Subject: Remote-control tracked slope mower

Hello,

We make grounds-care machines and sell them through specialist dealers. Their customers look after road banks, orchards and sports fields, and want nobody walking on a steep slope behind a machine. Please design us a battery-electric, remote-control tracked mower. We plan to build 300 a year.

The ratings are 48 V, a 530 mm cut, 2700 W of motor power in all and 2 hours of mowing on a charge. It must work on 35 degree banks facing up, down and across, and travel at 2.5 km/h or more. The operator sets the cutting height from the transmitter, over at least 25 to 60 mm. The cut has to stay level at every height.

It has to pass a 1 m gate and duck under low branches: at most 1000 mm wide, 1100 mm long and 500 mm high, without the transmitter. Keep it under 130 kg, so that it goes up ordinary van ramps. Apart from the cutting deck and its lift, nothing between the tracks may hang lower than 130 mm, because tussocks and stumps are common.

Blade tips must stay below the 96.5 m/s of the mower standards. The blade must stop within 5 s of any stop command, loss of radio or loss of power. Without power the machine must hold itself on the bank, and a dead machine must still be movable by hand.

It lives in rain, wet grass, dust and vibration. The battery must be reachable without taking the bodywork off, and an opened cover must not fall on a hand. Dealers do the service with normal hand tools. Leave bolt holes at the front for accessories that we haven't drawn yet.

We have the usual shop of a small machine builder: sheet metal, welding, machining and painting. Our regular suppliers do castings, forgings, plastics, rubber, gears, springs, electronics and drives.

Regards,
Product manager

The designer's answer:

## What a 35 degree bank asks

The machine is specified at 110 kg. My estimates by group add up to 118 kg, so the slope sums use 118 kg, or 1158 N.

- Climbing takes 1158 × sin 35 = 664 N. Rolling drag, assumed at a tenth of the load on the ground, adds 95 N: 759 N in all.
- Grip must reach tan 35 = 0.70.
- The tracks slip at roughly the machine's own weight, so a knock is taken as 1200 N.
- The tip limit allows 96.5 / (π × 0.53) = 58 rev/s, or 3477 rpm. The cutter is governed to 3200 rpm, 89 m/s. At 3400 rpm an overspeed trip would have only 77 rpm of room, which the blade can gain in 20 ms.

## Where the weight and the drives go

| Question | Chosen | Turned down, and why |
|---|---|---|
| Battery | Low in the nose | Above the cutter motor: the mass centre moves 39 mm back and 22 mm up, and the machine rears at 39 degrees, before the control steps in at 40 |
| Rear sprocket | Raised, axis 243 mm up | On the ground: the 104 mm square gearboxes would hang 61 mm above it, against the 130 mm asked |
| Cutter | One blade on the motor's shaft | Two 265 mm blades on such motors: tips at only 44 m/s |
| Deck lift | Four parallel links | One pivot 278 mm ahead of the cutter: 50 mm of lift tilts the deck 10 degrees |

The raised sprocket has a price. The machine tips over its last road wheel, 110 mm ahead of the sprocket. With the mass centre estimated 209 mm high and 225 mm ahead of that wheel, it rears at atan(225/209) = 47 degrees. Evenly spaced road wheels would put the last one 30 mm further forward. Braking while backing down would then lift the nose at a grip of 195/209 = 0.93, before the tracks slip.

Across the machine, the blade's 265 mm radius, a 7 mm gap and a 3 mm skirt give 275 mm. The tracks run from 300 to 420 mm, their wheel bolts reach in to 281 mm, and the guards flare to 439 mm. Upward, the cutter's brake ends at 299 mm and may float 12 mm higher. That leaves 6 mm to the lowest screw tips under the electronics tray.

## Three driven axes

| Axis | Needs | Has |
|---|---|---|
| Each track | 759/2 N × 0.101 m = 38 N m | 350 W / 314 rad/s × 40 × 0.9 = 40 N m; 100 peak |
| Deck lift | 226 N × 102/82 = 281 N at the top | 1000 N |
| Cutter | Set by the grass | 2000 W / 335 rad/s = 6.0 N m; 9.5 peak |

Turning on the bank adds 0.7 × 948 N × 586 / (4 × 720) = 135 N to the outer track, which then needs 52 N m. That is peak torque, for short spells. At 100 N m the torque alone puts 421 N of shear on each of the gearbox's four M8 bolts and 521 N on each of the sprocket's four outer bolts, and the key presses on its hub with 10 kN / (22 × 2.5 mm) = 182 MPa.

Sixteen wheels stand on the ground, at 72 N each on average, and every wheel has two 6202 bearings. There is no suspension.

## A deck that hangs and floats

The 110 mm links trail from their pivots, so a knock from the front lifts the deck. The actuator's 50 mm stroke turns the rear shaft 34 degrees and moves the cut from 70 to 20 mm. Its pin runs in curved slots. The deck only hangs on it, and can rise until its ribs meet the rails without loading the actuator.

Skirt and lip form a ring that reaches 4 mm below the blade, to hold stones in and keep feet out. Two skids reach 2 mm lower still.

## Pieces and how they are made

| Family | Material | Process, and what it asks |
|---|---|---|
| Rails, beams, bumper | S235 tube | Sawn and drilled; crush sleeves where bolts cross the rails and beams |
| Plates, deck, battery tray, channel | S235, 2 to 8 mm | Laser, some folded, most welded; coated afterwards |
| Hood, lid, hatch, guards | DC01, mostly 1.2 and 1.5 mm | Laser and folds; coated white |
| Lift shaft, bosses | S355 tube | Sawn; bush seats reamed after welding |
| Pins, wheel spacers | 11SMnPb30 | Turned, zinc plated |
| Sprocket and blade hubs | C45 | Turned, broached |
| Blade | 42CrMo4, 4 mm | Laser, formed soft, hardened, ground, balanced |
| Wheels, sprockets | PA6-GF30 | Moulded: draft, even walls, cored backs |
| Electronics tray | Aluminium 5052 | Laser and folds; also cools the controllers |
| Splash cover | ABS | Vacuum formed with 3 degrees of draft |

Idler, road wheel and carrier are one moulding. At 20 a machine that is 6000 a year, which suits a mould. The bearing seats are bored afterwards, because a moulded seat would not hold a press fit.

## Bought parts and wiring

Bought are the tracks, gear motors, cutter motor, actuator, battery, controllers, radio, bearings, hinges and fasteners. The gear motors and the cutter motor come with spring-applied brakes that close when the current goes; those on the tracks have a hand release under the hatch.

The battery feeds a 150 A fuse, a contactor and a distribution block, with 100 A on to the cutter controller and 60 A to the track controller. The switchgear sits under one seamless cover. Every cable enters from below through a gland, and the cutter's two cables hang in loops for the lift. The red button takes away the 12 V supply, which drops the contactor and closes all three brakes.

The cutter has an overspeed trip apart from its controller's speed loop. The control board counts the motor's Hall pulses. It drops the contactor and closes the cutter's brake at 3300 rpm, or when an enabled cutter gives no pulses for a second. At full torque the blade gains 9.5 / 0.023 = 413 rad/s each second, or 3944 rpm. One turn to measure takes 18 ms and the contactor 20 ms, so the blade rises by 151 rpm to 3451, under the 3477 allowed.

## Assembly and service

1. Weld and coat the frame, deck, beams and hood.
2. Lower the gear motors in from above, slide them outward and bolt them; fit hubs and sprockets.
3. Pin in the rear shaft, deck and actuator.
4. Fit the battery tray, front channel, battery and electronics.
5. Drop the hood over, with 1 mm a side at the motor plates; fit bumper, hatch and lid.
6. Bolt on the two undercarriages with their wheels.
7. Draw the idlers back, hook the tracks on, tension them and fit the guards.
8. Fit the blade last.

The hood comes off with two screws under the lid, the bumper's two, the hatch's four and one plug under the hatch. Tracks and guards stay on.

## Check against the brief

| Target | Verdict |
|---|---|
| 530 mm cut, 48 V, 2700 W | Met: 2000 + 2 × 350 W |
| 2 hours | To be tested: 1920 Wh allows 960 W on average |
| 35 degrees | Statically met: 47 nose up, atan(361/209) = 60 nose down, about 60 across. Grip and moving stability to be tested, above all a hard stop while backing down: the tracks should slip at 2.4 m/s², and the nose lifts at 3.0 |
| 2.5 km/h | Met: 75 rpm × 0.634 m = 2.9 km/h |
| Cut 25 to 60 mm, level | Met: 20 to 70 mm; four equal links keep the deck parallel to the frame |
| 1000 × 1100 × 500 mm | Met: 879 × 984 × 445 mm |
| 130 kg | Not shown yet: the estimate of 118 kg leaves only 12 kg; to be weighed before release |
| 130 mm clearance | Missed beside the tracks, where wheel nuts and bolt ends stand 19 mm inside the belts, 80 mm up; elsewhere met, with 150 mm under the battery tray. Sinking the nuts into the hubs needs a new wheel with narrower bearings; question to the buyer: may they stay? |
| Tips below 96.5 m/s | Met while the controller's speed loop holds 3200 rpm: 89 m/s; at the motor's free 4000 rpm it would be 111 m/s. If the loop fails, the trip should end the rise at 3451 rpm, 95.8 m/s; to be tested |
| Blade stops in 5 s | To be tested: 0.023 kg m² × 335 rad/s / 4 N m = 2 s. After a loss of radio the receiver's fail-safe delay comes on top; it has to be set below the other 3 s |
| Holds without power | To be tested: each motor brake needs 0.84 N m, to be agreed with the supplier |
| Movable by hand | To be tested: the track brakes have latching releases, but the push also has to turn two 40:1 gearboxes |
| Rain, wet grass, dust and vibration | To be tested; screws have lock nuts or locking patches. Sealing classes for battery, actuator and gear motors are still to be agreed with their suppliers |
| Battery access, safe cover | Met: one lid; two 4.5 N m hinges against an estimated 5.8 N m |
| Accessory holes | Met: twelve of 9 mm and four of 6.6 mm in the front channel |
| Normal hand tools | To be tried on the first machine: screws take spanners, hex keys and a cross-head driver; pressed wheel bearings are changed with their wheel |

Weak spots that I accept:

- The thin sheet nose is the foremost point and has no bumper; a wall will dent it.
- The lid's knob takes 17 turns, and the battery strap needs a key.

Weak spots that stay open:

- Continuous pull exceeds the climb by only 5%, so long climbs in heavy grass will warm the motors. If they overheat, 45:1 gearboxes would add an eighth to the pull and still reach 2.5 km/h.
- With all motors at their ratings the machine draws 64 A and the battery lasts about 38 minutes. If mowing averages over 960 W, the battery must grow.
- The closed ring bends grass before the blade reaches it. Cut quality in tall, wet growth needs a field test; a poor cut means redrawing the lip, which is the ring's front.

Not accepted without a test: a hard stop while backing down. Nose uphill there are 12 degrees in hand, and the control stops blade and climbing at 40 degrees. Backing down at 35 degrees, braking above 9.81 × (cos 35 × 225/209 − sin 35) = 3.0 m/s² lifts the nose. The spring brakes may be strong enough for that, but tracks that slip at a grip of 1 brake at no more than 9.81 × (cos 35 − sin 35) = 2.4 m/s². Ground that grips better than 225/209 = 1.08 could still lift the nose. So the track brakes need an upper limit too: 1.08 × 948/2 N × 0.101 m / 40 = 1.3 N m at each motor, less what gearbox friction and drag add.

In the model that follows the wheel nuts aren't sunk. Next:

1. Agree both limits of the track brakes' torque with the supplier, then test the hard stop, backing down a 35 degree bank; release waits for this.
2. Weigh the first machine and test its overspeed trip; release waits for both.
3. Get the buyer's answer on the nuts; release and the wheel mould wait for this.

design.py (build123d, millimetres) builds the pieces and their assembly, and ends with product, the parts list, where each made piece names the folder of its shop programs. Its other words: bodies: what moves as one, the first standing still; joins: how the copies of a body hold; joints: a tree, each at 0 in the pose drawn; stops: copies that meet at the end of a range; loops: pins that close a linkage; couples: gears, screws, belts and cables; rolls: how it runs on the floor; cables: drawn only; order: each copy with the way it comes from, and how far; show: about six seconds of the product at work; along: threaded on before the wire is fixed; yearly: how many are made in a year; spec: the ratings, loads, sizes and flows of such a product; drives: what moves each axis; tools: tool points with their payload; unit: two parts of one bought reducer or screw. Part 1 of 4:

FILE: design.py
"""Remote-control tracked slope mower, 48 V, 530 mm cut. x to its left, y to its rear, z up."""
import functools
import math

from build123d import *


SIDES = (-1, 1)  # right, left
UP, DOWN, FORE, AFT = (0, 0, 1), (0, 0, -1), (0, -1, 0), (0, 1, 0)
ABOVE, BELOW = (Align.CENTER, Align.CENTER, Align.MIN), (Align.CENTER, Align.CENTER, Align.MAX)

# Stock
SKIN = 1.2  # hood, nose and hatch
SHEET = 2  # channel, pan and trays
BEND_R = 2  # inside, on most folded sheet
THICK_PLATE, PLATE, EAR = 8, 6, 4
FRAME_WALL, TUBE_WALL, TUBE_CORNER = 3, 2, 2  # rails, beams and cross tube; other hollow sections; their inside radius
SLEEVE_D, SLEEVE_WALL = 20, 3.5  # lift shaft and axle sleeves
SLEEVE_SHORT = 0.3  # a crush sleeve lets the joint close before it bears
BAR_W, BAR_H = 20, 30  # bumper and deck bar
CLEAR = {3: 3.4, 4: 4.5, 5: 5.5, 6: 6.6, 8: 9, 10: 11, 12: 12.5}  # holes for screws
CLINCH_HOLE = {4: 5.4, 5: 6.4}
WELD_NUT = {6: (11, 5, 8), 8: (14, 6.5, 10.5)}  # DIN 929: across flats, height, hole
STANDOFF_HOLE = {3: 4.2, 4: 7.1, 5: 7.1}
RIVET_NUT_HOLE, RIVET_NUT_HEAD = 9, 1.5
WASHER_T, SMALL_WASHER_T, AXLE_WASHER_T = 1.6, 0.8, 2.5  # ISO 7089 M6 and M8, M4, M12
THICK_WASHER_T = 4  # DIN 6340 M10

# Tracks
TRACK_X, TRACK_W, BELT = 360, 120, 7
TRACK_PITCH, TRACK_PITCHES = 52.8, 39
TRACK_PHASE = 13  # first bar, behind the idler's lowest point
CLEAT_H, CLEAT_FOOT, CLEAT_TOP, CLEAT_MIDDLE, CLEAT_SWEEP = 9, 12, 6, 44, 20
WHISKER_D, WHISKER_H = 2.5, 10  # mould vents on the bars' ends, worn off on the ground
LUG_H, LUG_FOOT, LUG_TOP, LUG_X = 16, 20, 9, (5, 31)  # twin rows of drive lugs

# Wheels
WHEEL_R, WHEEL_W, WHEEL_WALL = 74, 26, 4
WHEEL_IN = 33  # inner face, from the track's middle
WHEEL_RIM_R, WHEEL_HUB_R, WHEEL_HUB_H, WHEEL_WEB = 60, 28, 27, 11
WHEEL_HOLES, WHEEL_HOLE_D, WHEEL_HOLE_R, WHEEL_RIBS = 6, 24, 44, 3
WHEEL_MARK_D, WHEEL_MARK_DEEP = 6, 0.3  # ejector marks on the rim
WHEEL_LIP_D, WHEEL_BACK_RIB = 29, 3  # the rib between the two bearings, and those behind the web
BEARING_BORE, BEARING_D, BEARING_W = 15, 35, 11  # 6202
BEARING_Z, BEARING_GAP, WHEEL_FOOT = -1.5, 5, -2  # in the wheel
BEARING_ZS = (BEARING_Z, BEARING_Z + BEARING_W + BEARING_GAP)
SEAT_D, SEAT_STOCK, SPACER_SEAT_D = 34.9, 0.4, 14.97  # the outer rings are pressed; the inner ones slip on after plating
DRAFT = 1
AXLE_Z = CLEAT_H + BELT + WHEEL_R
IDLER_Y, ROAD_YS, CARRIER = -376, (-180, 0, 210), (-60, 273)  # the last road wheel stands well back, against rearing
STATIONS = [(IDLER_Y, AXLE_Z), *[(y, AXLE_Z) for y in ROAD_YS], CARRIER]
TENSION = (-10, 40)  # the idler's travel; drawn back, it leaves 74 of slack, and the lugs need 64 to pass the wheels

# Sprockets and gear motors
SPROCKET_Y, SPROCKET_Z, TEETH = 320, 243, 12
SPROCKET_R = TEETH * TRACK_PITCH / math.tau - BELT / 2
SPROCKET_ROOT, SPROCKET_HALF, SPROCKET_WALL, TOOTH_W, TOOTH_WALL = 78, 30, 4, 23, 3
SPROCKET_DISH_R, SPROCKET_FACE, SPROCKET_PCD = 66, 18, 96
SHAFT_D, KEY_W, KEY_L, KEY_DEEP, KEYWAY_TO = 20, 6, 28, 3.5, 12.8  # DIN 6885
HUB_X, HUB_D, HUB_FLANGE_D, HUB_FLANGE_T, HUB_PILOT_D = 340, 40, 116, 10, 34
HUB_L = TRACK_X + SPROCKET_FACE - HUB_X
GEARBOX_W, GEARBOX_L, GEARBOX_PILOT, GEARBOX_BOLTS, GEAR_RATIO = 104, 72, 62, 84, 40
DRIVE_W, DRIVE_L, BRAKE_D, BRAKE_L, RELEASE_L = 96, 90, 76, 32, 100

# Frame
FRAME_X, RAIL, RAIL_Z = 271, 50, 217
RAIL_X, RAIL_LOW, RAIL_TOP = FRAME_X - RAIL / 2, RAIL_Z - RAIL / 2, RAIL_Z + RAIL / 2
FRONT_Y, CHANNEL_LIP = -436, 28
CHANNEL_PLAY = 0.5  # lets it slide over the coated rails
CHANNEL_LOW, CHANNEL_TOP = RAIL_LOW - CHANNEL_PLAY - SHEET, RAIL_TOP + SHEET
CHANNEL_BOLT_Y, CHANNEL_BOLT_OFF = -419, 14
RAIL_SLEEVE_D, RAIL_SLEEVE_WALL, RAIL_SLEEVE_HOLE = 10, 1.5, 10.5
CHANNEL_PAIRS, CHANNEL_PAIR_OFF, CHANNEL_SINGLES = (41, 210, 246), 15, (62, 188)  # holes for attachments
RAIL_Y = (FRONT_Y + SHEET + BEND_R, 255)
CROSS, CROSS_Y, CROSS_X = 25, -177.5, 265
PAN_Z, PAN_REAR, PAN_TOP = 170, 451, 286
HOOD_PLAY = 1  # a side; lets the hood drop over the coated motor plates
PLATE_X, PLATE_TOP, PLATE_NOSE, PLATE_TOE = FRAME_X - HOOD_PLAY - PLATE, 305, 180, 15  # motor plates
OUTRIGGER_YS, OUTRIGGER_H, OUTRIGGER_BOLT_OFF = (-215, 135), 25, 12
BEAM_SLEEVE_D, BEAM_SLEEVE_HOLE = 13, 13.5
OUTRIGGER_L = TRACK_X + RAIL / 2 - FRAME_X
BEAM_Y, BEAM_Z = (-290, 225), RAIL_LOW - RAIL / 2
CHEEK_T, CHEEK_TOP, CHEEK_LOW, CHEEK_BOSS, AXLE_HOLE = 3, 180, 124, 22, 15.3
CHEEK_X = RAIL / 2 + CHEEK_T  # outer face, from the track's middle
SPACER_L = WHEEL_IN + BEARING_Z - CHEEK_X
COLLAR_D, COLLAR_T, SPACER_SPIGOT_L = 25, 2.5, 2.5  # of the wheel spacers
IDLER_SLEEVE_WALL, IDLER_PLAY = 6, 0.6  # the play lets the tensioner slide between the coated cheeks
LUG_Y, EYE_W, EYE_L = -277, 14, 140  # tension lug and eye bolt
BUMPER_X, BUMPER_Y, BUMPER_Z, BUMPER_BOLT_X = 405, 473, 274, 215
BUMPER_SPACER_D, BUMPER_SPACER_WALL, TAIL_SLOT = 16, 3, 4
BUMPER_LOW, BUMPER_REAR, GUSSET_Z = BUMPER_Z - BAR_H / 2, BUMPER_Y + BAR_W / 2, (198, 236)

# Side guards
GUARD_X, GUARD_T, GUARD_FOLD, GUARD_LOW, GUARD_FLARE = 429, 1.5, 118, 91, 10
GUARD_OUTLINE = [(274, 122, 0), (286, 132, 6), (232, 178, 90), (230, 281, 8), (34, 281, 8), (20, 236, 45), (-42, 208, 62), (-98, 236, 45), (-112, 294, 5),
                 (-356, 169, 10), (-356, 153, 8), (-322, 134, 30)]  # y, z, radius
GUARD_STUDS = [(-265, 132), (-80, 139), (99, 148)]
GUARD_LEVEL_SLOTS = [(130, 178 + 21 * k, length) for k, length in enumerate((112, 168, 168, 112))]  # y, z, length
GUARD_SLANT_SLOTS, GUARD_SLANT, GUARD_SLOT_W = [(-99 - 31 * k, 137, 102 - 14 * k) for k in range(5)], 26, 9
STUD_D, STUD_SPIGOT, STUD_SPIGOT_L, STUD_THREAD = 12, 8, 2.5, 12
STUD_L = GUARD_X - GUARD_T - TRACK_X - CHEEK_X

# Hood
HOOD_X, HOOD_LOW, HOOD_TOP, HOOD_TOP_X, SHOULDER_Z = FRAME_X + SKIN, 246, 424, 190, 372
SEAM_Y, SEAM = -163, 1
NOSE_Y, NOSE_X, NOSE_FALL = -497, 95, 14.8
TAIL_Y, TAIL_Z, TAIL_FALL = PAN_REAR + SKIN, 313, 47
SEAM_INSET = SKIN + 0.05  # welded-in panels lie this far inside the shell's outer face
HOOD_SCREW_X, HOOD_TAB_Y, HOOD_TAB_H = 251, -155, 45  # reached with the lid open
VENT_W, VENT_H, VENT_Z, VENT_PITCH, VENT_BRIDGE_X, VENT_BRIDGE = 150, 10.5, 294.5, 20.5, 24.5, 8
ROSETTE_R, ROSETTE_Z, ROSETTE_ALONG, ROSETTE_BRIDGE = 37, 292, 88, 5
HATCH_X, HATCH_Y, HATCH_TOP, HATCH_SKIRT, HATCH_CORNER = 120, (-32, 288), 442, 12, 1.5
HATCH_SCREWS = [(side * 104, y) for side in SIDES for y in (-12, 266)]
HATCH_SLOTS, HATCH_SLOT_Y, HATCH_SLOT_PITCH, HATCH_SLOT_L, HATCH_SLOT_W = 9, 105, 25, 76, 7
PANEL_Z, BUTTON_X, SOCKET_X = 395, 76, -92
BUTTON_HOLE, SOCKET_HOLE, METER_CUT = 19.2, 24.2, (56, 26)
TAIL_TABS, TAIL_LOW = ((263, 110), (11, -131)), 214  # from x to x; they show under the bumper
GRIP_SLOT = (65, 293, 95, 10)  # x, z, length, width
HINGE_X, HINGE_L, HINGE_W, HINGE_T, HINGE_H, HINGE_HOLE = 148, 55, 60, 5, 6, (19, 15)
DOUBLER_W, DOUBLER_Y = 76, (6, 66)  # under each leaf, from the hinge's line
HINGE_Y, HINGE_Z = SEAM_Y - HINGE_H * math.tan(math.radians(NOSE_FALL / 2)), HOOD_TOP + HINGE_H
LID_OPEN = 191  # past centre, on the hatch's front screws
CATCH_W, CATCH_T, CATCH_LOW, CATCH_SCREW_YS = 22, 3, 195, (-456, -476)
KNOB_D, KNOB_H, KNOB_HUB = 28, 13, 5

# Deck and cutter, drawn at the highest cut
CUT_HIGH, CUT_LOW, CUT_W = 70, 20, 530
DECK_R, DECK_T, DECK_TOP, DECK_LOW, DECK_FRONT = 275, 3, 130, 66, -350
DECK_HOLES, DECK_HOLE_PITCH, DECK_HOLE_D, DECK_HOLE_Z = 18, 29, 7, 106
CUTTER_Y = 0  # the blade and the lip round it stand well behind the bar
SKID_W, SKID_LOW, SKID_RAMP, SKID_END = 30, 64, 30, CUTTER_Y - 150
RING_W, CUTTER_PILOT, CUTTER_PCD, CUTTER_D, CUTTER_H, CUTTER_BRAKE_D, CUTTER_BRAKE_L = 176, 70, 156, 138, 125, 87, 36
CUTTER_Z = DECK_TOP + THICK_PLATE
RIB_X, RIB_H, HORN_W = 255, 30, 30
CUP_D, CUP_H = 76, 24  # anti-wrap cup
BLADE_T, BLADE_W, BLADE_EDGE_L, BLADE_BEVEL, BLADE_LAND, WING_L, WING_W, WING_RISE = 4, 60, 130, 30, 0.4, 60, 30, 28
BLADE_DISH, BLADE_DISH_R, BLADE_RAMP = 15, 50, 20  # lifts the bolts' heads above the cut
BLADE_HUB_H, BLADE_HUB_D, BLADE_HUB_T, BLADE_BOLT_R = 38, 80, 9, 29

# Lift: four parallel links trail from their pivots, so that a knock from the front raises the deck
STUB_AT, SHAFT_AT = (-278, 229), (CUTTER_Y + 90, RAIL_Z)  # y, z of the front and the rear pivots
LINK_L, LINK_UP, LINK_X, FLOAT = 110, 22, 205, 12  # the deck floats up to so far above the highest cut
LINK_DOWN, LINK_STOP = (math.degrees(math.asin(math.sin(math.radians(LINK_UP)) + drop / LINK_L)) for drop in (CUT_HIGH - CUT_LOW, -FLOAT))
SWING, STROKE, ACTUATOR_L, ACTUATOR_X, ACTUATOR_RISE = LINK_DOWN - LINK_UP, 50, 155, -150, 12
LEVER_L, LEVER_UP = STROKE / 2 / math.sin(math.radians(SWING / 2)), 90 + ACTUATOR_RISE + SWING / 2
FORK_X, EAR_GAP, DECK_EAR_BASE, FRONT_EAR_BASE = 10.5, 4.3, (-96, -30), (-45, 20)
LIFT_TUBE_X, BOSS_L, PIVOT_D, PIVOT_BUSH_D, PIVOT_BUSH_L, LINK_PIN_D, LINK_BUSH_D, ACTUATOR_PIN_D = 217.8, 24, 12, 14, 12, 10, 12, 6.3
PIN_PLAY = 0.6  # along each pin, for tube, welding and coat
PINS = {"pivot": (PIVOT_D - 0.05, 18, RAIL + PIN_PLAY, 9, 1.15, 64),  # shank, head, grip, groove, its width, length; grooves to DIN 6799
        "stub": (PIVOT_D - 0.05, 17, FRAME_X - LIFT_TUBE_X + BOSS_L + 1 + PIN_PLAY, 9, 1.15, 83),
        "link": (LINK_PIN_D - 0.05, 15, 2 * (EAR_GAP + EAR) + PIN_PLAY, 8, 1.05, 21),
        "actuator": (ACTUATOR_PIN_D, 10, 2 * (FORK_X + EAR) + PIN_PLAY, 5, 0.75, 33)}
PIN_HEAD_T, STUB_HEAD_T, CENTRE_DEPTH = 3, 7, 2.5

# Battery, low in the nose
BOX_X, BOX_Y, BOX_Z, BOX_SIDE = 178, (-402, CROSS_Y - CROSS / 2), 150, 186
BOX_BOLT_X, BOX_SCREW_XS = 100, (-150, 0, 150)
BOX_HOOK_Z = RAIL_TOP + CROSS + RIVET_NUT_HEAD
BUFFER_YS, BUFFER_Z, BUFFER_D, BUFFER_H, BUFFER_STUD = (-378, -235), 168, 25, 10, 16
PAD_T, STRAP_W, STRAP_T = 3, 40, 3
FOAM_T, FOAM_L, FOAM_PITCH, FOAM_SQUEEZE = 6, 60, 124, 1.9
BATTERY_W, BATTERY_D, BATTERY_H = 332, 196, 165
BATTERY_Y, BATTERY_Z = sum(BOX_Y) / 2 - 1, BOX_Z + SHEET + PAD_T
STRAP_Z = BATTERY_Z + BATTERY_H + FOAM_T - FOAM_SQUEEZE
LEAD_ASIDE, LEAD_YS = 30, (-178, -146)  # the battery's leads: outward from their posts, and the top and foot of their slant

# Electronics, under a sealed cover on a tray over the cutter motor; every cable enters from below
TRAY_X, TRAY_Y, TRAY_Z, TRAY_SCREW_YS = 226, (-150, 216), 322, (-85, 140)
TRAY_UNITS = {"track": ((-122, 90), (130, 100)), "cutter": ((146, 25), (84, 150)), "converter": ((-48, -55), (0, 88)), "block": ((-4, 45), (0, 88)),
              "fuse": ((52, 15), (0, 84)), "contactor": ((85, 155), (72, 0)), "receiver": ((-4, 118), (56, 0))}  # centre, screw spacing
GLAND_Y = (-108, 174)
GLANDS = {"cutter": (12, 112, GLAND_Y[0]), "plus": (10, 52, GLAND_Y[0]), "minus": (10, 10, GLAND_Y[0]), "right drive": (10, -88, GLAND_Y[1]), "tail": (10, -35, GLAND_Y[1]),
          "left drive": (10, 15, GLAND_Y[1]), "lid": (5, -172, GLAND_Y[0] - 4), "actuator": (5, -111, GLAND_Y[0] - 4), "brake": (5, -80, GLAND_Y[0] - 4)}  # cable, x, y
GLAND_SIZES = {12: (20, 25, 27, 26, 6), 10: (20, 25, 27, 26, 6), 5: (12, 15, 21, 18, 5)}  # by cable: thread, across flats, height; the locknut across flats and thick
TAIL_PLUG_AT, TAIL_PLUG_D, TAIL_PLUG_H, TONGUE_W = (GLANDS["tail"][1], 240), 21, 52, 50
AERIAL_AT, AERIAL_D, AERIAL_H = (10, 22), 6, 78  # on the receiver
BOARD_W, BOARD_L, BOARD_T, BOARD_AT, BOARD_HOLES, BOARD_LIFT = 100, 90, 1.6, (-140, -42), (90, 80), 8
BOARD_PLUGS = {"supply": (-30, -37), "contactor": (-17, -37), "receiver": (-5, -37), "cutter": (10, -37), "tracks": (28, -37), "actuator": (-29, 37), "brake": (0, 37), "lid": (28, 37)}
COVER_W, COVER_L, COVER_H, COVER_T, COVER_SHEET, COVER_FLANGE, COVER_DRAFT, COVER_CORNER = 440, 362, 82, 2, 3, 20, 3, 24
COVER_Y, COVER_SCREW_IN, GASKET_T, GASKET_SET = sum(TRAY_Y) / 2, 8, 3, 2  # the gasket free, and squeezed to the standoffs' height
GASKET_CORNER, GASKET_HOLE = 4, 7.5
FUSE_CAP_AT, FUSE_CAP_D = (12, 36), 102  # under the hatch
SENSOR_Y, SENSOR_SCREW_OFF = -208, 6

# Transmitter, lying on the hatch
RADIO_AT, RADIO_W, RADIO_D, RADIO_SPLIT, RADIO_TOP, RADIO_STICK = (-11, 37), 190, 126, 56, 77, (56, 12)


def tan(degrees):
    return math.tan(math.radians(degrees))


def polar(radius, degrees, centre=(0, 0)):
    return centre[0] + radius * math.cos(math.radians(degrees)), centre[1] + radius * math.sin(math.radians(degrees))


def corners(spacing, centre=(0, 0)):
    """The screw places of a pattern: four, or two if one spacing is 0."""
    return sorted({(centre[0] + a * spacing[0] / 2, centre[1] + b * spacing[1] / 2) for a in SIDES for b in SIDES})


def outline(points):
    """A flat face through (x, y) corners; a third number rounds that corner."""
    with BuildSketch() as sketch:
        Polygon(*[p[:2] for p in points], align=None)
        for p in points:
            if len(p) > 2 and p[2]:
                fillet(sketch.vertices().sort_by_distance((*p[:2], 0))[0], p[2])
    face = sketch.face()
    return face if face.normal_at().Z > 0 else -face


def turned(points):
    """A solid of revolution about z through (radius, z) corners."""
    with BuildPart() as part:
        with BuildSketch(Plane.XZ):
            add(outline(points))
        revolve(axis=Axis.Z)
    return part.part


def flange_plane(points, outward):
    """The plane of a flat polygon, facing outward."""
    ring = [Vector(p[:3]) for p in points]
    normal = sum((a.cross(b) for a, b in zip(ring, ring[1:] + ring[:1])), Vector()).normalized()
    return Plane(ring[0], (ring[1] - ring[0]).normalized(), normal if normal.dot(Vector(outward)) > 0 else -normal)


def sheet_metal(flanges, thickness, outward, radius=BEND_R):
    """Folded sheet. Each flange is a polygon of (x, y, z) corners on one face of the sheet, a fourth number rounding that corner.
    The first flange faces outward; each later one is bent from an earlier one along the edge that they share."""
    rings = [[Vector(p[:3]) for p in points] for points in flanges]
    sides = lambda ring: list(zip(ring, ring[1:] + ring[:1]))
    planes, folds = [flange_plane(flanges[0], outward)], []
    inward = lambda k, a, b: planes[k].z_dir.cross(b - a).normalized() * (1 if sum((p.cross(q) for p, q in sides(rings[k])), Vector()).dot(planes[k].z_dir) > 0 else -1)
    for k in range(1, len(rings)):
        j, a, b, c, d = next((j, a, b, c, d) for j in range(k) for a, b in sides(rings[j]) for c, d in sides(rings[k]) if (a, b) in ((c, d), (d, c)))
        winding = sum((p.cross(q) for p, q in sides(rings[k])), Vector())
        same = inward(j, a, b).dot(planes[j].z_dir.cross(d - c)) > 0
        planes.append(flange_plane(flanges[k], -winding if same else winding))
        angle, convex = planes[j].z_dir.get_angle(planes[k].z_dir), inward(k, c, d).dot(planes[j].z_dir) < 0
        folds.append((a, b, angle, convex, (radius + thickness * convex) * tan(angle / 2), {j: inward(j, a, b), k: inward(k, c, d)}))
    with BuildPart() as part:
        flats = []
        for k, plane in enumerate(planes):
            flat = lambda p: tuple(plane.to_local_coords(p))[:2]
            with BuildSketch(plane) as flange:
                add(outline([(*flat(Vector(p[:3])), *p[3:]) for p in flanges[k]]))
                for a, b, _, _, setback, ways in folds:
                    if k in ways:
                        relief = (b - a).normalized() * (thickness + setback)
                        add(outline([flat(p) for p in (a - relief - ways[k], b + relief - ways[k], b + relief + ways[k] * setback, a - relief + ways[k] * setback)]), mode=Mode.SUBTRACT)
            flats.append([Vector(v) for v in flange.sketch.vertices()])
            extrude(amount=-thickness, dir=plane.z_dir)
        for a, b, angle, convex, setback, ways in folds:
            along, (j, way) = (b - a).normalized(), next(iter(ways.items()))
            spans = [[(v - a).dot(along) for v in flats[k] if abs((v - a).dot(w) - setback) < 1e-4] for k, w in ways.items()]
            low, high = max(0, *map(min, spans)), min((b - a).length, *map(max, spans))
            start, normal = a + way * setback, planes[j].z_dir
            section = Face(Wire.make_polygon([start + along * s - normal * t for s, t in ((low, 0), (high, 0), (high, thickness), (low, thickness))]))
            revolve(section, Axis(start - normal * (radius + thickness if convex else -radius), way.cross(normal) * (1 if convex else -1)), angle)
    return part.part


def strip(section, half):
    """Flanges of a strip that runs through the (y, z) corners of section, half wide to each side."""
    return [[(-half, *a), (half, *a), (half, *b), (-half, *b)] for a, b in zip(section, section[1:])]


def hat(section, ends):
    """Flanges of a strip that runs through the (x, z) corners of section, from one y of ends to the other."""
    return [[(a[0], ends[0], a[1]), (a[0], ends[1], a[1]), (b[0], ends[1], b[1]), (b[0], ends[0], b[1])] for a, b in zip(section, section[1:])]


def drills(holes):
    """Cutters for holes given as (mouth, direction, diameter, depth)."""
    return [Solid.make_cylinder(d / 2, depth, Plane(mouth, z_dir=way)) for mouth, way, d, depth in holes]


def box_tube(plane, width, height, wall, length, holes):
    """A length of drilled hollow section, its width along the plane's x."""
    with BuildPart() as tube:
        with BuildSketch(plane):
            RectangleRounded(width, height, wall + TUBE_CORNER)
            RectangleRounded(width - 2 * wall, height - 2 * wall, TUBE_CORNER, mode=Mode.SUBTRACT)
        extrude(amount=length)
        add(drills(holes), mode=Mode.SUBTRACT)
    return tube.part


def round_tube(diameter, wall, length):
    with BuildPart() as tube:
        with BuildSketch():
            Circle(diameter / 2)
            Circle(diameter / 2 - wall, mode=Mode.SUBTRACT)
        extrude(amount=length)
    return tube.part


def lug_outline(first, second, radius):
    """A round end about the origin, with straight flanks to two points."""
    touch = lambda p, way: polar(radius, math.degrees(math.atan2(p[1], p[0]) + way * math.acos(radius / math.hypot(*p))))
    with BuildSketch() as lug:
        Circle(radius)
        add(outline([first, second, touch(second, 1), (0, 0), touch(first, -1)]))
    return lug.sketch


# ---- Frame ----

RAIL_HOLES = [*[((s * CHANNEL_BOLT_OFF, CHANNEL_BOLT_Y, way * RAIL / 2), (0, 0, -way), d, 5) for s in SIDES for way, d in ((1, RAIL_SLEEVE_HOLE), (-1, CLEAR[6]))],
              *[((RAIL / 2, y, z - RAIL_Z), (-1, 0, 0), PIVOT_D + 0.1, RAIL) for y, z in (STUB_AT, SHAFT_AT)],
              *[((s * SENSOR_SCREW_OFF, SENSOR_Y, RAIL / 2), DOWN, 3, 5) for s in SIDES],
              *[((0, y, RAIL / 2), DOWN, RIVET_NUT_HOLE, 5) for y in TRAY_SCREW_YS]]
CROSS_NUT_XS = (*BOX_SCREW_XS, -HOOD_SCREW_X, HOOD_SCREW_X)
CROSS_HOLES = [((x, 0, CROSS / 2), DOWN, RIVET_NUT_HOLE, 5) for x in CROSS_NUT_XS]
OUTRIGGER_HOLES = [((TRACK_X - FRAME_X + s * OUTRIGGER_BOLT_OFF, 0, way * OUTRIGGER_H / 2), (0, 0, -way), d, 3) for s in SIDES for way, d in ((1, CLEAR[8]), (-1, BEAM_SLEEVE_HOLE))]
BEAM_HOLES = [((s * OUTRIGGER_BOLT_OFF, y, way * RAIL / 2), (0, 0, -way), d, 5) for y in OUTRIGGER_YS for s in SIDES for way, d in ((1, BEAM_SLEEVE_HOLE), (-1, CLEAR[8]))]
BUMPER_HOLES = [((s * BUMPER_BOLT_X, way * BAR_W / 2, 0), (0, -way, 0), d, 3) for s in SIDES for way, d in ((1, CLEAR[8]), (-1, BUMPER_SPACER_D + 0.5))]
BUMPER_SPACER_L = BUMPER_REAR - TUBE_WALL - TAIL_Y
BEAM_SLEEVE_L = OUTRIGGER_H - TUBE_WALL + RAIL - FRAME_WALL - SLEEVE_SHORT
RAIL_SLEEVE_L = RAIL - FRAME_WALL - SLEEVE_SHORT


def make_side_rail():
    return box_tube(Plane.XZ.offset(-RAIL_Y[1]), RAIL, RAIL, FRAME_WALL, RAIL_Y[1] - RAIL_Y[0], RAIL_HOLES)


def make_rail_sleeve():
    """Drops through the rail's top wall and keeps a channel bolt from crushing it."""
    return round_tube(RAIL_SLEEVE_D, RAIL_SLEEVE_WALL, RAIL_SLEEVE_L)


def make_cross_tube():
    return box_tube(Plane.YZ.offset(-CROSS_X), CROSS, CROSS, FRAME_WALL, 2 * CROSS_X, CROSS_HOLES)


def make_outrigger():
    return box_tube(Plane.YZ, RAIL, OUTRIGGER_H, TUBE_WALL, OUTRIGGER_L, OUTRIGGER_HOLES)


def make_bumper():
    return box_tube(Plane.YZ.offset(-BUMPER_X), BAR_W, BAR_H, TUBE_WALL, 2 * BUMPER_X, BUMPER_HOLES)


def make_bumper_spacer():
    """Is welded into the bumper's near wall and bears on its far one."""
    return round_tube(BUMPER_SPACER_D, BUMPER_SPACER_WALL, BUMPER_SPACER_L)


def make_front_channel():
    """Caps the rails; dozer blade and rack bolt to its spare holes."""
    lip = FRONT_Y + CHANNEL_LIP
    top, web, low = strip([(lip, CHANNEL_TOP), (FRONT_Y, CHANNEL_TOP), (FRONT_Y, CHANNEL_LOW), (lip, CHANNEL_LOW)], HOOD_X)
    with BuildPart() as channel:
        add(sheet_metal([web, top, low], SHEET, FORE))
        with BuildSketch(Plane.XZ.offset(-FRONT_Y)):
            with Locations(*[(s * x, RAIL_Z + t * CHANNEL_PAIR_OFF) for s in SIDES for t in SIDES for x in CHANNEL_PAIRS]):
                Circle(CLEAR[8] / 2)
            with Locations(*[(s * x, RAIL_Z) for s in SIDES for x in CHANNEL_SINGLES]):
                Circle(CLEAR[6] / 2)
            with Locations((0, RAIL_Z)):
                Circle(WELD_NUT[6][2] / 2)
        extrude(amount=-SHEET, mode=Mode.SUBTRACT)
        add(drills([((s * RAIL_X + t * CHANNEL_BOLT_OFF, CHANNEL_BOLT_Y, CHANNEL_TOP), DOWN, CLEAR[6], CHANNEL_TOP - CHANNEL_LOW) for s in SIDES for t in SIDES]), mode=Mode.SUBTRACT)
        add(drills([((s * BOX_BOLT_X, CHANNEL_BOLT_Y, CHANNEL_LOW), UP, CLEAR[8], SHEET) for s in SIDES]), mode=Mode.SUBTRACT)
        add(drills([((0, CHANNEL_BOLT_Y, CHANNEL_TOP), DOWN, WELD_NUT[6][2], SHEET)]), mode=Mode.SUBTRACT)
    return channel.part


def make_rear_pan():
    """Closes the drive bay and ties the rails' ends together."""
    front, floor, rear = strip([(RAIL_Y[1], RAIL_TOP), (RAIL_Y[1], PAN_Z), (PAN_REAR, PAN_Z), (PAN_REAR, PAN_TOP)], PLATE_X)
    with BuildPart() as pan:
        add(sheet_metal([floor, front, rear], SHEET, DOWN))
        add(drills([((s * BUMPER_BOLT_X, PAN_REAR, BUMPER_Z), FORE, WELD_NUT[8][2], SHEET) for s in SIDES]), mode=Mode.SUBTRACT)
        add(drills([((s * BUMPER_BOLT_X, PAN_REAR - 30, PAN_Z), UP, 10, SHEET) for s in SIDES]), mode=Mode.SUBTRACT)  # drains
    return pan.part


GEARBOX_HOLES = corners((GEARBOX_BOLTS, GEARBOX_BOLTS), (SPROCKET_Y, SPROCKET_Z))


def make_motor_plate():
    """Drawn in the machine's y and z; it sits on the rail's end, carries the gearbox, and ends in a gusset under the bumper, whose thumb takes knocks from behind."""
    near, far = PAN_REAR + TAIL_SLOT, BUMPER_REAR - BAR_W
    thumb = [(far, BUMPER_LOW), (far, BUMPER_Z, 2), (near, BUMPER_Z, 2), (near, BUMPER_LOW)]
    gusset = [(PAN_REAR, GUSSET_Z[0], 6), (BUMPER_REAR, GUSSET_Z[1], 6), (BUMPER_REAR, BUMPER_LOW, 2), *thumb, (PAN_REAR, BUMPER_LOW)]
    with BuildPart() as plate:
        with BuildSketch():
            add(outline([(PLATE_NOSE, RAIL_TOP), (RAIL_Y[1], RAIL_TOP), (RAIL_Y[1], PAN_Z, 4), (PAN_REAR, PAN_Z, 4), *gusset, (PAN_REAR, PLATE_TOP, 6),
                         (RAIL_Y[1], PLATE_TOP, 20), (PLATE_NOSE, RAIL_TOP + PLATE_TOE, 6)]))
            with Locations((SPROCKET_Y, SPROCKET_Z)):
                Circle(GEARBOX_PILOT / 2 + 0.2, mode=Mode.SUBTRACT)
            with Locations(*GEARBOX_HOLES):
                Circle(CLEAR[8] / 2, mode=Mode.SUBTRACT)
        extrude(amount=PLATE)
    return plate.part


# ---- Running gear ----

def make_track_beam():
    return box_tube(Plane.XZ.offset(-BEAM_Y[1]), RAIL, RAIL, FRAME_WALL, BEAM_Y[1] - BEAM_Y[0], BEAM_HOLES)


def make_beam_sleeve():
    """Locates the beam under its outrigger and keeps the bolt from crushing both tubes."""
    return round_tube(BEAM_SLEEVE_D, TUBE_WALL, BEAM_SLEEVE_L)


def make_beam_cheek():
    """Drawn in the machine's y and z: the idler's slot, three legs and the carrier's post."""
    low, boss, nose = AXLE_Z - CHEEK_BOSS, CHEEK_BOSS, IDLER_Y + TENSION[0] - CHEEK_BOSS
    legs = [p for y in ROAD_YS for p in ((y - 2 * boss, CHEEK_LOW, 12), (y - 0.8 * boss, low, 20), (y + 0.8 * boss, low, 20), (y + 2 * boss, CHEEK_LOW, 12))]
    post = [(CARRIER[0] + 2 * boss, CHEEK_TOP, 12), (CARRIER[0] + 0.9 * boss, CARRIER[1] + boss, 20), (CARRIER[0] - 0.9 * boss, CARRIER[1] + boss, 20), (CARRIER[0] - 2 * boss, CHEEK_TOP, 12)]
    with BuildPart() as cheek:
        with BuildSketch():
            add(outline([(nose, AXLE_Z + boss, 20), (nose, low, 20), (LUG_Y - 55, low, 20), (LUG_Y - 18, CHEEK_LOW, 12), *legs[:-1], (BEAM_Y[1] + 6, CHEEK_LOW, 12),
                         (BEAM_Y[1], CHEEK_TOP, 4), *post, (BEAM_Y[0] - 12, CHEEK_TOP, 12)]))
            SlotCenterPoint((IDLER_Y + sum(TENSION) / 2, AXLE_Z), (IDLER_Y + TENSION[1], AXLE_Z), AXLE_HOLE, mode=Mode.SUBTRACT)
            with Locations(*STATIONS[1:]):
                Circle(AXLE_HOLE / 2, mode=Mode.SUBTRACT)
            with Locations(*[(y, z) for y, z in GUARD_STUDS], (BEAM_Y[0] - 8, 158)):
                Circle(STUD_SPIGOT / 2 + 0.1, mode=Mode.SUBTRACT)
        extrude(amount=CHEEK_T)
    return cheek.part


def make_tension_lug():
    """Hangs under the beam and is welded to both cheeks."""
    half, top = RAIL / 2 - 0.1, BEAM_Z - RAIL / 2 - AXLE_Z
    with BuildPart() as lug:
        with BuildSketch():
            add(outline([(-half, top), (-half, 30), (-14, -14, 10), (14, -14, 10), (half, 30), (half, top)]))
            Circle(6.5, mode=Mode.SUBTRACT)
        extrude(amount=THICK_PLATE)
    return lug.part


def make_axle_sleeve():
    """Welded between the cheeks, on a jig's pins."""
    return round_tube(SLEEVE_D, SLEEVE_WALL, RAIL)


IDLER_SLEEVE_L = (RAIL - IDLER_PLAY - EYE_W) / 2


def make_idler_sleeve():
    """One is welded to each side of the eye bolt's eye."""
    return round_tube(COLLAR_D, IDLER_SLEEVE_WALL, IDLER_SLEEVE_L)


SPACER_SEAT_L = 2 * BEARING_W + BEARING_GAP - 0.5


def make_wheel_spacer():
    """Its spigot finds the cheek's hole, its collar stands on the cheek, and it carries the inner rings of two 6202."""
    top, seat, spigot, bore = SPACER_L + SPACER_SEAT_L, SPACER_SEAT_D / 2, BEARING_BORE / 2, CLEAR[12] / 2
    return turned([(bore, -SPACER_SPIGOT_L), (spigot - 0.5, -SPACER_SPIGOT_L), (spigot, 0.5 - SPACER_SPIGOT_L), (spigot, 0), (COLLAR_D / 2, 0), (COLLAR_D / 2, COLLAR_T), (SLEEVE_D / 2, COLLAR_T),
                   (SLEEVE_D / 2, SPACER_L), (seat, SPACER_L), (seat, top - 0.5), (seat - 0.5, top), (bore, top)])


BEARING_SPACER_BORE = BEARING_BORE + 0.5


def make_bearing_spacer():
    """Takes the axle bolt's clamp from one inner ring to the other."""
    return round_tube(SLEEVE_D, (SLEEVE_D - BEARING_SPACER_BORE) / 2, BEARING_GAP)


def make_guard_stud():
    """Its spigot finds a hole in the cheek; the far end is M6."""
    top = STUD_L + STUD_THREAD
    return turned([(0, -STUD_SPIGOT_L), (STUD_SPIGOT / 2, -STUD_SPIGOT_L), (STUD_SPIGOT / 2, 0), (STUD_D / 2, 0), (STUD_D / 2, STUD_L), (3, STUD_L), (3, top - 0.7), (2.3, top), (0, top)])


def wheel_moulding():
    """The wheel as moulded: rim and hub are cored from behind to one wall, ribs brace the lip that guides the track's lugs, and the bearings' seats have stock."""
    wall, web, mid = WHEEL_WALL, WHEEL_WEB, WHEEL_W / 2
    lean = lambda rise: rise * tan(DRAFT)
    seat, lip, sleeve, under = SEAT_D / 2 - SEAT_STOCK, BEARING_Z + BEARING_W, BEARING_D / 2 + 3.5, WHEEL_HUB_H - wall
    section = [(WHEEL_R, mid), (WHEEL_R - lean(mid), WHEEL_W, 2), (WHEEL_RIM_R + lean(11), WHEEL_W, 1), (WHEEL_RIM_R, web + wall, 1), (WHEEL_HUB_R, web + wall, 1),
               (WHEEL_HUB_R - lean(12), WHEEL_HUB_H, 1), (seat, WHEEL_HUB_H), (seat - lean(12), BEARING_ZS[1]), (WHEEL_LIP_D / 2, BEARING_ZS[1]), (WHEEL_LIP_D / 2 + 2 * lean(BEARING_GAP), lip),
               (seat - lean(12), lip), (seat, WHEEL_FOOT), (sleeve - lean(12), WHEEL_FOOT), (sleeve + lean(13), under, 1), (WHEEL_HUB_R - 3.7, under, 1), (WHEEL_HUB_R - 3.7 + lean(12), web),
               (WHEEL_RIM_R + 3.6, web), (WHEEL_RIM_R + 3.6 + lean(11), WHEEL_W - wall, 1), (WHEEL_R - wall, WHEEL_W - wall, 1), (WHEEL_R - wall + lean(22), 0, 1), (WHEEL_R - lean(mid), 0, 2)]
    with BuildPart() as back_ribs:
        with BuildSketch(Plane.XY.offset(under + 1)):
            with PolarLocations(WHEEL_HOLE_R + 2, WHEEL_HOLES, start_angle=180 / WHEEL_HOLES):
                Rectangle(WHEEL_R - BEARING_D / 2, WHEEL_BACK_RIB)
        extrude(amount=-under, taper=DRAFT)
        add(turned([(sleeve - 1, 0), (WHEEL_R - 2.5, 0), (WHEEL_R - 2.5, under), (WHEEL_RIM_R + 2, under), (WHEEL_RIM_R + 2, web + 2), (WHEEL_HUB_R - 2, web + 2), (WHEEL_HUB_R - 2, under + 0.5),
                    (sleeve - 1, under + 0.5)]), mode=Mode.INTERSECT)
    with BuildPart() as wheel:
        add(turned(section))
        add(back_ribs.part)
        with BuildSketch(Plane.XY.offset(web + wall - 1)):
            with PolarLocations(WHEEL_HOLE_R, WHEEL_HOLES):
                Circle(WHEEL_HOLE_D / 2 + 2.6)
        extrude(amount=3.5, taper=3 * DRAFT)
        with BuildSketch(Plane.XY.offset(web + wall - 1)):
            with PolarLocations((WHEEL_RIM_R + WHEEL_HUB_R) / 2, WHEEL_RIBS, start_angle=180 / WHEEL_HOLES):
                Rectangle(WHEEL_RIM_R - WHEEL_HUB_R + 4, wall)
        extrude(amount=WHEEL_W - web - wall - 1, taper=DRAFT)
        with Locations((0, 0, web)):
            with PolarLocations(WHEEL_HOLE_R, WHEEL_HOLES):
                Cone(WHEEL_HOLE_D / 2 - 0.3, WHEEL_HOLE_D / 2 + 0.05, 10, align=ABOVE, mode=Mode.SUBTRACT)
        with Locations((0, 0, WHEEL_W)):
            with PolarLocations((WHEEL_R + WHEEL_RIM_R) / 2, WHEEL_HOLES, start_angle=180 / WHEEL_HOLES):
                Cylinder(WHEEL_MARK_D / 2, WHEEL_MARK_DEEP, align=BELOW, mode=Mode.SUBTRACT)
    return wheel.part


def make_wheel():
    """Idler, road wheel and carrier alike, bored from each side for a 6202."""
    seat = SEAT_D / 2
    with BuildPart() as wheel:
        add(wheel_moulding())
        for face, floor, way in ((WHEEL_HUB_H, BEARING_ZS[1], -1), (WHEEL_FOOT, BEARING_Z + BEARING_W, 1)):
            add(turned([(0, face), (seat + 0.6, face), (seat, face + way * 0.6), (seat, floor), (0, floor)]), mode=Mode.SUBTRACT)
    return wheel.part


def toothed(tip, root, width):
    """The sprocket's outline: flat-topped teeth with a lug's pocket on the x axis."""
    half = lambda r: math.degrees(math.asin(width / 2 / r))
    return outline([polar(r, (k + 0.5) * 360 / TEETH + s * half(r)) for k in range(TEETH) for r, s in ((root, -1), (tip, -1), (tip, 1), (root, 1))])


def make_sprocket():
    """Hollow teeth drive both rows of lugs; the web between them guides the track. Its dish bolts to the hub."""
    wall, dish, face = SPROCKET_WALL, SPROCKET_DISH_R, SPROCKET_FACE
    with BuildPart() as sprocket:
        with BuildSketch():
            add(toothed(SPROCKET_R - 0.9, SPROCKET_ROOT, TOOTH_W))
        extrude(amount=SPROCKET_HALF, taper=DRAFT / 1.5)
        with BuildSketch(Plane.XY.offset(SPROCKET_HALF)):
            add(toothed(SPROCKET_R - 0.9 - TOOTH_WALL, SPROCKET_ROOT - TOOTH_WALL, TOOTH_W - 2 * TOOTH_WALL))
        extrude(amount=-(SPROCKET_HALF - wall / 2), taper=DRAFT / 1.5, mode=Mode.SUBTRACT)
        mirror(about=Plane.XY)
        add(turned([(dish, -wall / 2), (SPROCKET_R - 0.05, -wall / 2), (SPROCKET_R, 0), (SPROCKET_R - 0.05, wall / 2), (dish, wall / 2)]))
        add(turned([(0, 0), (dish + 2, 0), (dish, face, 2), (0, face)]))
        add(turned([(0, -wall), (dish - wall + 2.5, -wall), (dish - wall + 0.5, face - wall, 1), (0, face - wall)]), mode=Mode.SUBTRACT)
        with Locations((0, 0, face - wall)):
            Cone(HUB_PILOT_D / 2 + 0.1, HUB_PILOT_D / 2 + 0.2, wall, align=ABOVE, mode=Mode.SUBTRACT)
            with PolarLocations(SPROCKET_PCD / 2, 4):
                Cone(5.3, 5.4, wall, align=ABOVE, mode=Mode.SUBTRACT)
    return sprocket.part


HUB_FLANGE_Z = HUB_L - SPROCKET_WALL - HUB_FLANGE_T


def make_sprocket_hub():
    """Keyed to the gearbox's 20 mm shaft; its pilot centres the sprocket."""
    bore, face = SHAFT_D / 2, HUB_FLANGE_Z + HUB_FLANGE_T
    with BuildPart() as hub:
        add(turned([(bore + 0.5, 0), (HUB_D / 2 - 1, 0), (HUB_D / 2, 1), (HUB_D / 2, HUB_FLANGE_Z), (HUB_FLANGE_D / 2, HUB_FLANGE_Z), (HUB_FLANGE_D / 2, face), (HUB_PILOT_D / 2, face),
                    (HUB_PILOT_D / 2, HUB_L - 0.5), (HUB_PILOT_D / 2 - 0.5, HUB_L), (bore, HUB_L), (bore, 0.5)]))
        Box(KEYWAY_TO, KEY_W, HUB_L, align=(Align.MIN, Align.CENTER, Align.MIN), mode=Mode.SUBTRACT)
        with PolarLocations(SPROCKET_PCD / 2, 4):
            Cylinder(5, HUB_L, align=ABOVE, mode=Mode.SUBTRACT)  # M10
    return hub.part


def make_right_guard():
    """Its lower strip flares out over the road wheels and is notched round their bolts."""
    front, rear = -312, 268
    upper = [(0, rear, GUARD_FOLD), *[(0, *p) for p in GUARD_OUTLINE], (0, front, GUARD_FOLD)]
    lower = [(0, front, GUARD_FOLD), (-GUARD_FLARE, front + 14, GUARD_LOW, 8), (-GUARD_FLARE, rear - 20, GUARD_LOW, 30), (0, rear, GUARD_FOLD)]
    lip = Plane((-GUARD_FLARE, 0, GUARD_LOW), FORE, flange_plane(lower, (-1, 0, 0)).z_dir)
    with BuildPart() as guard:
        add(sheet_metal([upper, lower], GUARD_T, (-1, 0, 0)))
        with BuildSketch(lip):
            for y in ROAD_YS:
                add(outline([(-y - 19, -1), (-y + 19, -1), (-y + 10, 19, 11), (-y - 10, 19, 11)]))
        extrude(amount=-GUARD_T, mode=Mode.SUBTRACT)
        with BuildSketch(Plane.YZ):
            for y, z, length in GUARD_LEVEL_SLOTS:
                with Locations((y, z)):
                    SlotOverall(length, GUARD_SLOT_W)
            for y, z, length in GUARD_SLANT_SLOTS:
                SlotCenterPoint(polar(length / 2, 90 + GUARD_SLANT, (y, z)), (y, z), GUARD_SLOT_W)
            with Locations(*GUARD_STUDS):
                Circle(CLEAR[6] / 2 + 0.2)
        extrude(amount=GUARD_T, mode=Mode.SUBTRACT)
    return guard.part


def make_left_guard():
    with BuildPart() as guard:
        add(mirror(make_right_guard(), Plane.YZ, mode=Mode.PRIVATE))
    return guard.part


# ---- Hood, drawn in the machine's coordinates ----

SHOULDER = math.degrees(math.atan2(HOOD_TOP - SHOULDER_Z, HOOD_X - HOOD_TOP_X))
CHEEK_SWEEP = math.degrees(math.atan2(FRONT_Y - NOSE_Y, HOOD_X - NOSE_X))


def hood_section(inset=0):
    """Top edge, shoulder and lower edge of the hood's left half as (x, z), that far inside its outer face."""
    return (HOOD_TOP_X - inset * tan(SHOULDER / 2), HOOD_TOP - inset), (HOOD_X - inset, SHOULDER_Z - inset * tan(45 - SHOULDER / 2)), (HOOD_X - inset, HOOD_LOW)


def tail_y(z):
    return TAIL_Y - max(z - TAIL_Z, 0) / tan(TAIL_FALL)


def nose_y(x):
    return NOSE_Y + max(abs(x) - NOSE_X, 0) * tan(CHEEK_SWEEP)


def on_nose(x, z, y=None):
    """Where a point of the hood's section comes to lie on the falling nose, at y or at its front."""
    y = nose_y(x) if y is None else y
    return x, y, z - (SEAM_Y - y) * tan(NOSE_FALL)


TAIL_PANEL = Plane((0, tail_y(PANEL_Z), PANEL_Z), (-1, 0, 0), (0, tan(TAIL_FALL), 1))
NOSE_TOP = Plane((0, SEAM_Y, HOOD_TOP), (1, 0, 0), (0, -tan(NOSE_FALL), 1))
HINGE_OFFSETS = [(s * HINGE_X + t * HINGE_HOLE[1], HINGE_HOLE[0]) for s in SIDES for t in SIDES]
HOOD_HINGE_HOLES = [(x, HINGE_Y + y) for x, y in HINGE_OFFSETS]
NOSE_HINGE_HOLES = [(x, SEAM_Y - HINGE_Y - y) for x, y in HINGE_OFFSETS]


def make_hood_shell():
    """Top, shoulders and sides in one fold; the sides are notched round the gearboxes' bolts."""
    (tx, tz), (sx, sz), _ = hood_section()
    front, top_end, side_end, notch = SEAM_Y + SEAM / 2, tail_y(tz - SKIN), tail_y(sz - SKIN), GEARBOX_BOLTS / 2 + 14
    top = [(-tx, front, tz), (tx, front, tz), (tx, top_end, tz), (-tx, top_end, tz)]
    shoulders = [[(s * tx, front, tz), (s * sx, front, sz), (s * sx, side_end, sz), (s * tx, top_end, tz)] for s in SIDES]
    side = [(front, sz), (front, HOOD_LOW), (SPROCKET_Y - notch, HOOD_LOW), (SPROCKET_Y - notch, SPROCKET_Z + notch, 12), (SPROCKET_Y + notch, SPROCKET_Z + notch, 12),
            (SPROCKET_Y + notch, HOOD_LOW), (TAIL_Y, HOOD_LOW), (TAIL_Y, TAIL_Z), (side_end, sz)]
    with BuildPart() as shell:
        add(sheet_metal([top, *shoulders, *[[(s * sx, *p) for p in side] for s in SIDES]], SKIN, UP))
        with BuildSketch(Plane.XY.offset(HOOD_TOP)):
            with Locations((0, sum(HATCH_Y) / 2)):
                RectangleRounded(2 * HATCH_X - 56, HATCH_Y[1] - HATCH_Y[0] - 24, 15)
            with Locations(*HATCH_SCREWS):
                Circle(STANDOFF_HOLE[5] / 2)
            with Locations(*HOOD_HINGE_HOLES):
                Circle(CLEAR[5] / 2)
        extrude(amount=-SKIN, mode=Mode.SUBTRACT)
    return shell.part


def make_hood_tab():
    """Stands across the hood's side, to which its edge is welded; its foot is screwed to the cross tube."""
    leg, foot, toe = FRAME_X - HOOD_SCREW_X, 15, CROSS_Y - CROSS / 2 + 1
    fold = [(-foot, HOOD_TAB_Y, 0), (foot, HOOD_TAB_Y, 0)]
    upper = [*fold, *[(x, HOOD_TAB_Y, z) for x, z in ((foot, 8), (leg, 12), (leg, HOOD_TAB_H), (-leg, HOOD_TAB_H), (-leg, 12), (-foot, 8))]]
    with BuildPart() as tab:
        add(sheet_metal([upper, [*fold, (foot, toe, 0, 5), (-foot, toe, 0, 5)]], STRAP_T, AFT, STRAP_T))
        add(drills([((0, CROSS_Y, 0), UP, CLEAR[6] + 0.4, STRAP_T)]), mode=Mode.SUBTRACT)
    return tab.part


def make_hinge_doubler():
    """Spot welded under the skin; it spreads a hinge's friction torque to the shoulder's fold."""
    with BuildPart() as doubler:
        with BuildSketch():
            with Locations((0, sum(DOUBLER_Y) / 2)):
                RectangleRounded(DOUBLER_W, DOUBLER_Y[1] - DOUBLER_Y[0], 4)
            with Locations(*[(s * HINGE_HOLE[1], HINGE_HOLE[0]) for s in SIDES]):
                Circle(CLINCH_HOLE[5] / 2, mode=Mode.SUBTRACT)
        extrude(amount=SHEET)
    return doubler.part

def make_tail_panel():
    """Welded into the shell; it carries button, meter and charging socket."""
    (tx, tz), (sx, sz), _ = hood_section(SEAM_INSET)
    half = [(sx, TAIL_Z), (sx, sz, 3), (tx, tz, 3)]
    slope = [(s * x, tail_y(z), z, *r) for s, points in ((1, half), (-1, half[::-1])) for x, z, *r in points]
    edge = BUMPER_LOW + 1
    tabs = [corner for a, b in TAIL_TABS for corner in ((a, edge), (a, TAIL_LOW, 2), (b, TAIL_LOW, 2), (b, edge))]
    back = [(x, TAIL_Y, *rest) for x, *rest in ((-sx, TAIL_Z), (sx, TAIL_Z), (sx, edge), *tabs, (-sx, edge))]
    with BuildPart() as tail:
        add(sheet_metal([slope, back], SKIN, UP))
        with BuildSketch(TAIL_PANEL):
            Rectangle(*METER_CUT)
            with Locations((-BUTTON_X, 0)):
                Circle(BUTTON_HOLE / 2)
            with Locations((-SOCKET_X, 0)):
                Circle(SOCKET_HOLE / 2)
        extrude(amount=-SKIN, mode=Mode.SUBTRACT)
        with BuildSketch(Plane.XZ.offset(-TAIL_Y)):
            with Locations(GRIP_SLOT[:2]):
                RectangleRounded(*GRIP_SLOT[2:], 2)
            with Locations(*[(s * BUMPER_BOLT_X, BUMPER_Z) for s in SIDES]):
                Circle(CLEAR[8] / 2 + 0.5)
        extrude(amount=SKIN, mode=Mode.SUBTRACT)
    return tail.part


def make_nose_top():
    """The battery lid: the hood's section, falling to the front."""
    (tx, tz), (sx, sz), _ = hood_section()
    rear = SEAM_Y - SEAM / 2
    top = [on_nose(tx, tz, rear), on_nose(-tx, tz, rear), *[on_nose(x, tz) for x in (-tx, -NOSE_X, NOSE_X, tx)]]
    shoulders = [[on_nose(s * tx, tz, rear), on_nose(s * sx, sz, rear), on_nose(s * sx, sz), on_nose(s * tx, tz)] for s in SIDES]
    sides = [[on_nose(s * sx, sz, rear), (s * sx, rear, HOOD_LOW), (s * sx, FRONT_Y, HOOD_LOW), on_nose(s * sx, sz)] for s in SIDES]
    with BuildPart() as nose:
        add(sheet_metal([top, *shoulders, *sides], SKIN, UP))
        with BuildSketch(NOSE_TOP):
            with Locations(*NOSE_HINGE_HOLES):
                Circle(CLEAR[5] / 2)
        extrude(amount=-SKIN, mode=Mode.SUBTRACT)
    return nose.part


def rosette():
    """The round vent: two pairs of crescents, two darts and a broken ring about a hole."""
    r = ROSETTE_R
    with BuildSketch() as vent:
        for pole, outer, inner in (((4.5, r - 0.3), r, r - 6.6), ((3, r - 3), 22.5, 16)):
            with BuildLine():
                ThreePointArc(pole, (outer, 0), (pole[0], -pole[1]))
                ThreePointArc((pole[0], pole[1] - 0.7), (inner, 0), (pole[0], 0.7 - pole[1]))
                for s in SIDES:
                    Line((pole[0], s * pole[1]), (pole[0], s * (pole[1] - 0.7)))
            make_face()
        mirror(about=Plane.YZ)
        with BuildSketch(mode=Mode.PRIVATE) as darts:
            for s in SIDES:
                add(outline([(-9.5, s * 11), (9.5, s * 11), (0, s * 32, 0.5)]))
            Circle(15.5, mode=Mode.SUBTRACT)
        add(darts.sketch)
        Circle(11.2)
        Circle(7.5, mode=Mode.SUBTRACT)
        Rectangle(2 * r + 2, ROSETTE_BRIDGE, mode=Mode.SUBTRACT)
        Rectangle(ROSETTE_BRIDGE, 25, mode=Mode.SUBTRACT)
        Circle(4.7)
    return vent.sketch


def make_nose_face():
    """Welded into the nose top: a vented middle and two swept-back cheeks."""
    (tx, tz), (sx, sz), _ = hood_section(SEAM_INSET)
    foot = lambda x: (x, nose_y(x), HOOD_LOW)
    middle = [foot(-NOSE_X), foot(NOSE_X), on_nose(NOSE_X, tz), on_nose(-NOSE_X, tz)]
    cheeks = [[foot(s * NOSE_X), foot(s * sx), (*on_nose(s * sx, sz), 3), (*on_nose(s * tx, tz), 3), on_nose(s * NOSE_X, tz)] for s in SIDES]
    with BuildPart() as face:
        add(sheet_metal([middle, *cheeks], SKIN, FORE))
        with BuildSketch(Plane.XZ.offset(-NOSE_Y)):
            with Locations((0, VENT_Z)):
                with GridLocations(0, VENT_PITCH, 1, 3):
                    SlotOverall(VENT_W, VENT_H)
                with GridLocations(2 * VENT_BRIDGE_X, 0, 2, 1):
                    Rectangle(VENT_BRIDGE, 3 * VENT_PITCH, mode=Mode.SUBTRACT)
        extrude(amount=-SKIN, mode=Mode.SUBTRACT)
        x, y = polar(ROSETTE_ALONG, CHEEK_SWEEP, (NOSE_X, NOSE_Y))
        for s in SIDES:
            normal = Vector(s * tan(CHEEK_SWEEP), -1, 0)
            with BuildSketch(Plane((s * x, y, ROSETTE_Z), (1, s * tan(CHEEK_SWEEP), 0), normal)):
                add(rosette())
            extrude(amount=SKIN, dir=-normal, mode=Mode.SUBTRACT)
    return face.part


def make_nose_floor():
    """Closes the nose's overhang from below."""
    inset, wide = SEAM_INSET, HOOD_X - 20
    half = [(NOSE_X, NOSE_Y + inset), (wide, nose_y(wide) + inset), (wide, FRONT_Y)]
    with BuildPart() as floor:
        with BuildSketch():
            add(outline([*half, *[(-x, y) for x, y in half[::-1]]]))
            with Locations(*[(0, y) for y in CATCH_SCREW_YS]):
                Circle(CLINCH_HOLE[5] / 2, mode=Mode.SUBTRACT)
        extrude(amount=SKIN)
    return floor.part


def make_lid_catch():
    """Hangs from the nose floor; the star knob clamps it to the channel."""
    half, reach = CATCH_W / 2, CATCH_SCREW_YS[1] - 9
    foot = [(-half, reach, HOOD_LOW, 4), (half, reach, HOOD_LOW, 4), (half, FRONT_Y, HOOD_LOW), (-half, FRONT_Y, HOOD_LOW)]
    tab = [(-half, FRONT_Y, HOOD_LOW), (half, FRONT_Y, HOOD_LOW), (half, FRONT_Y, CATCH_LOW, half - 0.5), (-half, FRONT_Y, CATCH_LOW, half - 0.5)]
    with BuildPart() as catch:
        add(sheet_metal([foot, tab], CATCH_T, UP, CATCH_T))
        add(drills([((0, FRONT_Y, RAIL_Z), FORE, 8, CATCH_T), *[((0, y, HOOD_LOW), DOWN, CLEAR[5], CATCH_T) for y in CATCH_SCREW_YS]]), mode=Mode.SUBTRACT)
    return catch.part


def make_hatch():
    """A raised cover with four sloping skirts. It airs the hood; the fuse cap, the tail plug and both brake levers are reached under it."""
    top = [(-HATCH_X, HATCH_Y[0], HATCH_TOP), (HATCH_X, HATCH_Y[0], HATCH_TOP), (HATCH_X, HATCH_Y[1], HATCH_TOP), (-HATCH_X, HATCH_Y[1], HATCH_TOP)]
    skirts = []
    for a, b in zip(map(Vector, top), map(Vector, top[1:] + top[:1])):
        along = (b - a).normalized()
        fall = along.cross(Vector(UP)) * HATCH_SKIRT + Vector(0, 0, HOOD_TOP + SKIN - HATCH_TOP)
        straight, flare = fall * (HATCH_CORNER / HATCH_SKIRT), along * (HATCH_SKIRT - HATCH_CORNER)
        skirts.append([tuple(p) for p in (a, b, b + straight, b + fall + flare, a + fall - flare, a + straight)])
    with BuildPart() as hatch:
        add(sheet_metal([top, *skirts], SKIN, UP))
        with BuildSketch(Plane.XY.offset(HATCH_TOP)):
            with Locations((0, HATCH_SLOT_Y)):
                with GridLocations(0, HATCH_SLOT_PITCH, 1, HATCH_SLOTS):
                    SlotOverall(HATCH_SLOT_L, HATCH_SLOT_W)
            with Locations(*HATCH_SCREWS):
                Circle(CLEAR[5] / 2)
        extrude(amount=-SKIN, mode=Mode.SUBTRACT)
    return hatch.part


# ---- Deck and cutter, drawn about the cutter's axis ----

DECK_AHEAD, DECK_UNDER = DECK_FRONT - CUTTER_Y, DECK_TOP - DECK_T
DECK_BAR_X, DECK_BAR_Z = DECK_R - DECK_T, DECK_UNDER - BAR_H / 2
DECK_BAR_HOLES = [(((k - (DECK_HOLES - 1) / 2) * DECK_HOLE_PITCH, -BAR_W / 2, DECK_HOLE_Z - DECK_BAR_Z), AFT, DECK_HOLE_D, 5) for k in range(DECK_HOLES)]
CUTTER_BOLTS = [polar(CUTTER_PCD / 2, 45 + 90 * k) for k in range(4)]


def deck_plan(radius):
    """Round behind the cutter, square in front."""
    with BuildSketch() as plan:
        Circle(radius)
        Rectangle(2 * radius, -DECK_AHEAD, align=(Align.CENTER, Align.MAX))
    return plan.sketch


def make_deck_top():
    with BuildPart() as top:
        with BuildSketch():
            add(deck_plan(DECK_R))
            Circle(CUTTER_PILOT / 2 + 0.5, mode=Mode.SUBTRACT)
            with Locations(*CUTTER_BOLTS):
                Circle(5, mode=Mode.SUBTRACT)  # clears the motor screws' tips
        extrude(amount=DECK_T)
    return top.part


def make_deck_skirt():
    with BuildPart() as skirt:
        with BuildSketch():
            add(deck_plan(DECK_R))
            add(deck_plan(DECK_R - DECK_T), mode=Mode.SUBTRACT)
        extrude(amount=DECK_UNDER - DECK_LOW)
    return skirt.part


LIP_START = math.degrees(math.acos((DECK_R - DECK_T) / DECK_R))


def make_deck_lip():
    """Closes the skirt to a ring that reaches 4 below the blade: it keeps feet out and stones in, and the clippings are mulched and leave under it."""
    with BuildPart() as lip:
        with BuildSketch(Plane.XZ.rotated((0, 0, 180 + LIP_START))):
            with Locations((DECK_R - DECK_T, 0)):
                Rectangle(DECK_T, DECK_UNDER - DECK_LOW, align=(Align.MIN, Align.MIN))
        revolve(axis=Axis.Z, revolution_arc=180 - 2 * LIP_START)
    return lip.part


def make_deck_bar():
    """The deck's bumper, with a row of spare holes."""
    return box_tube(Plane.YZ.offset(-DECK_BAR_X), BAR_W, BAR_H, TUBE_WALL, 2 * DECK_BAR_X, DECK_BAR_HOLES)
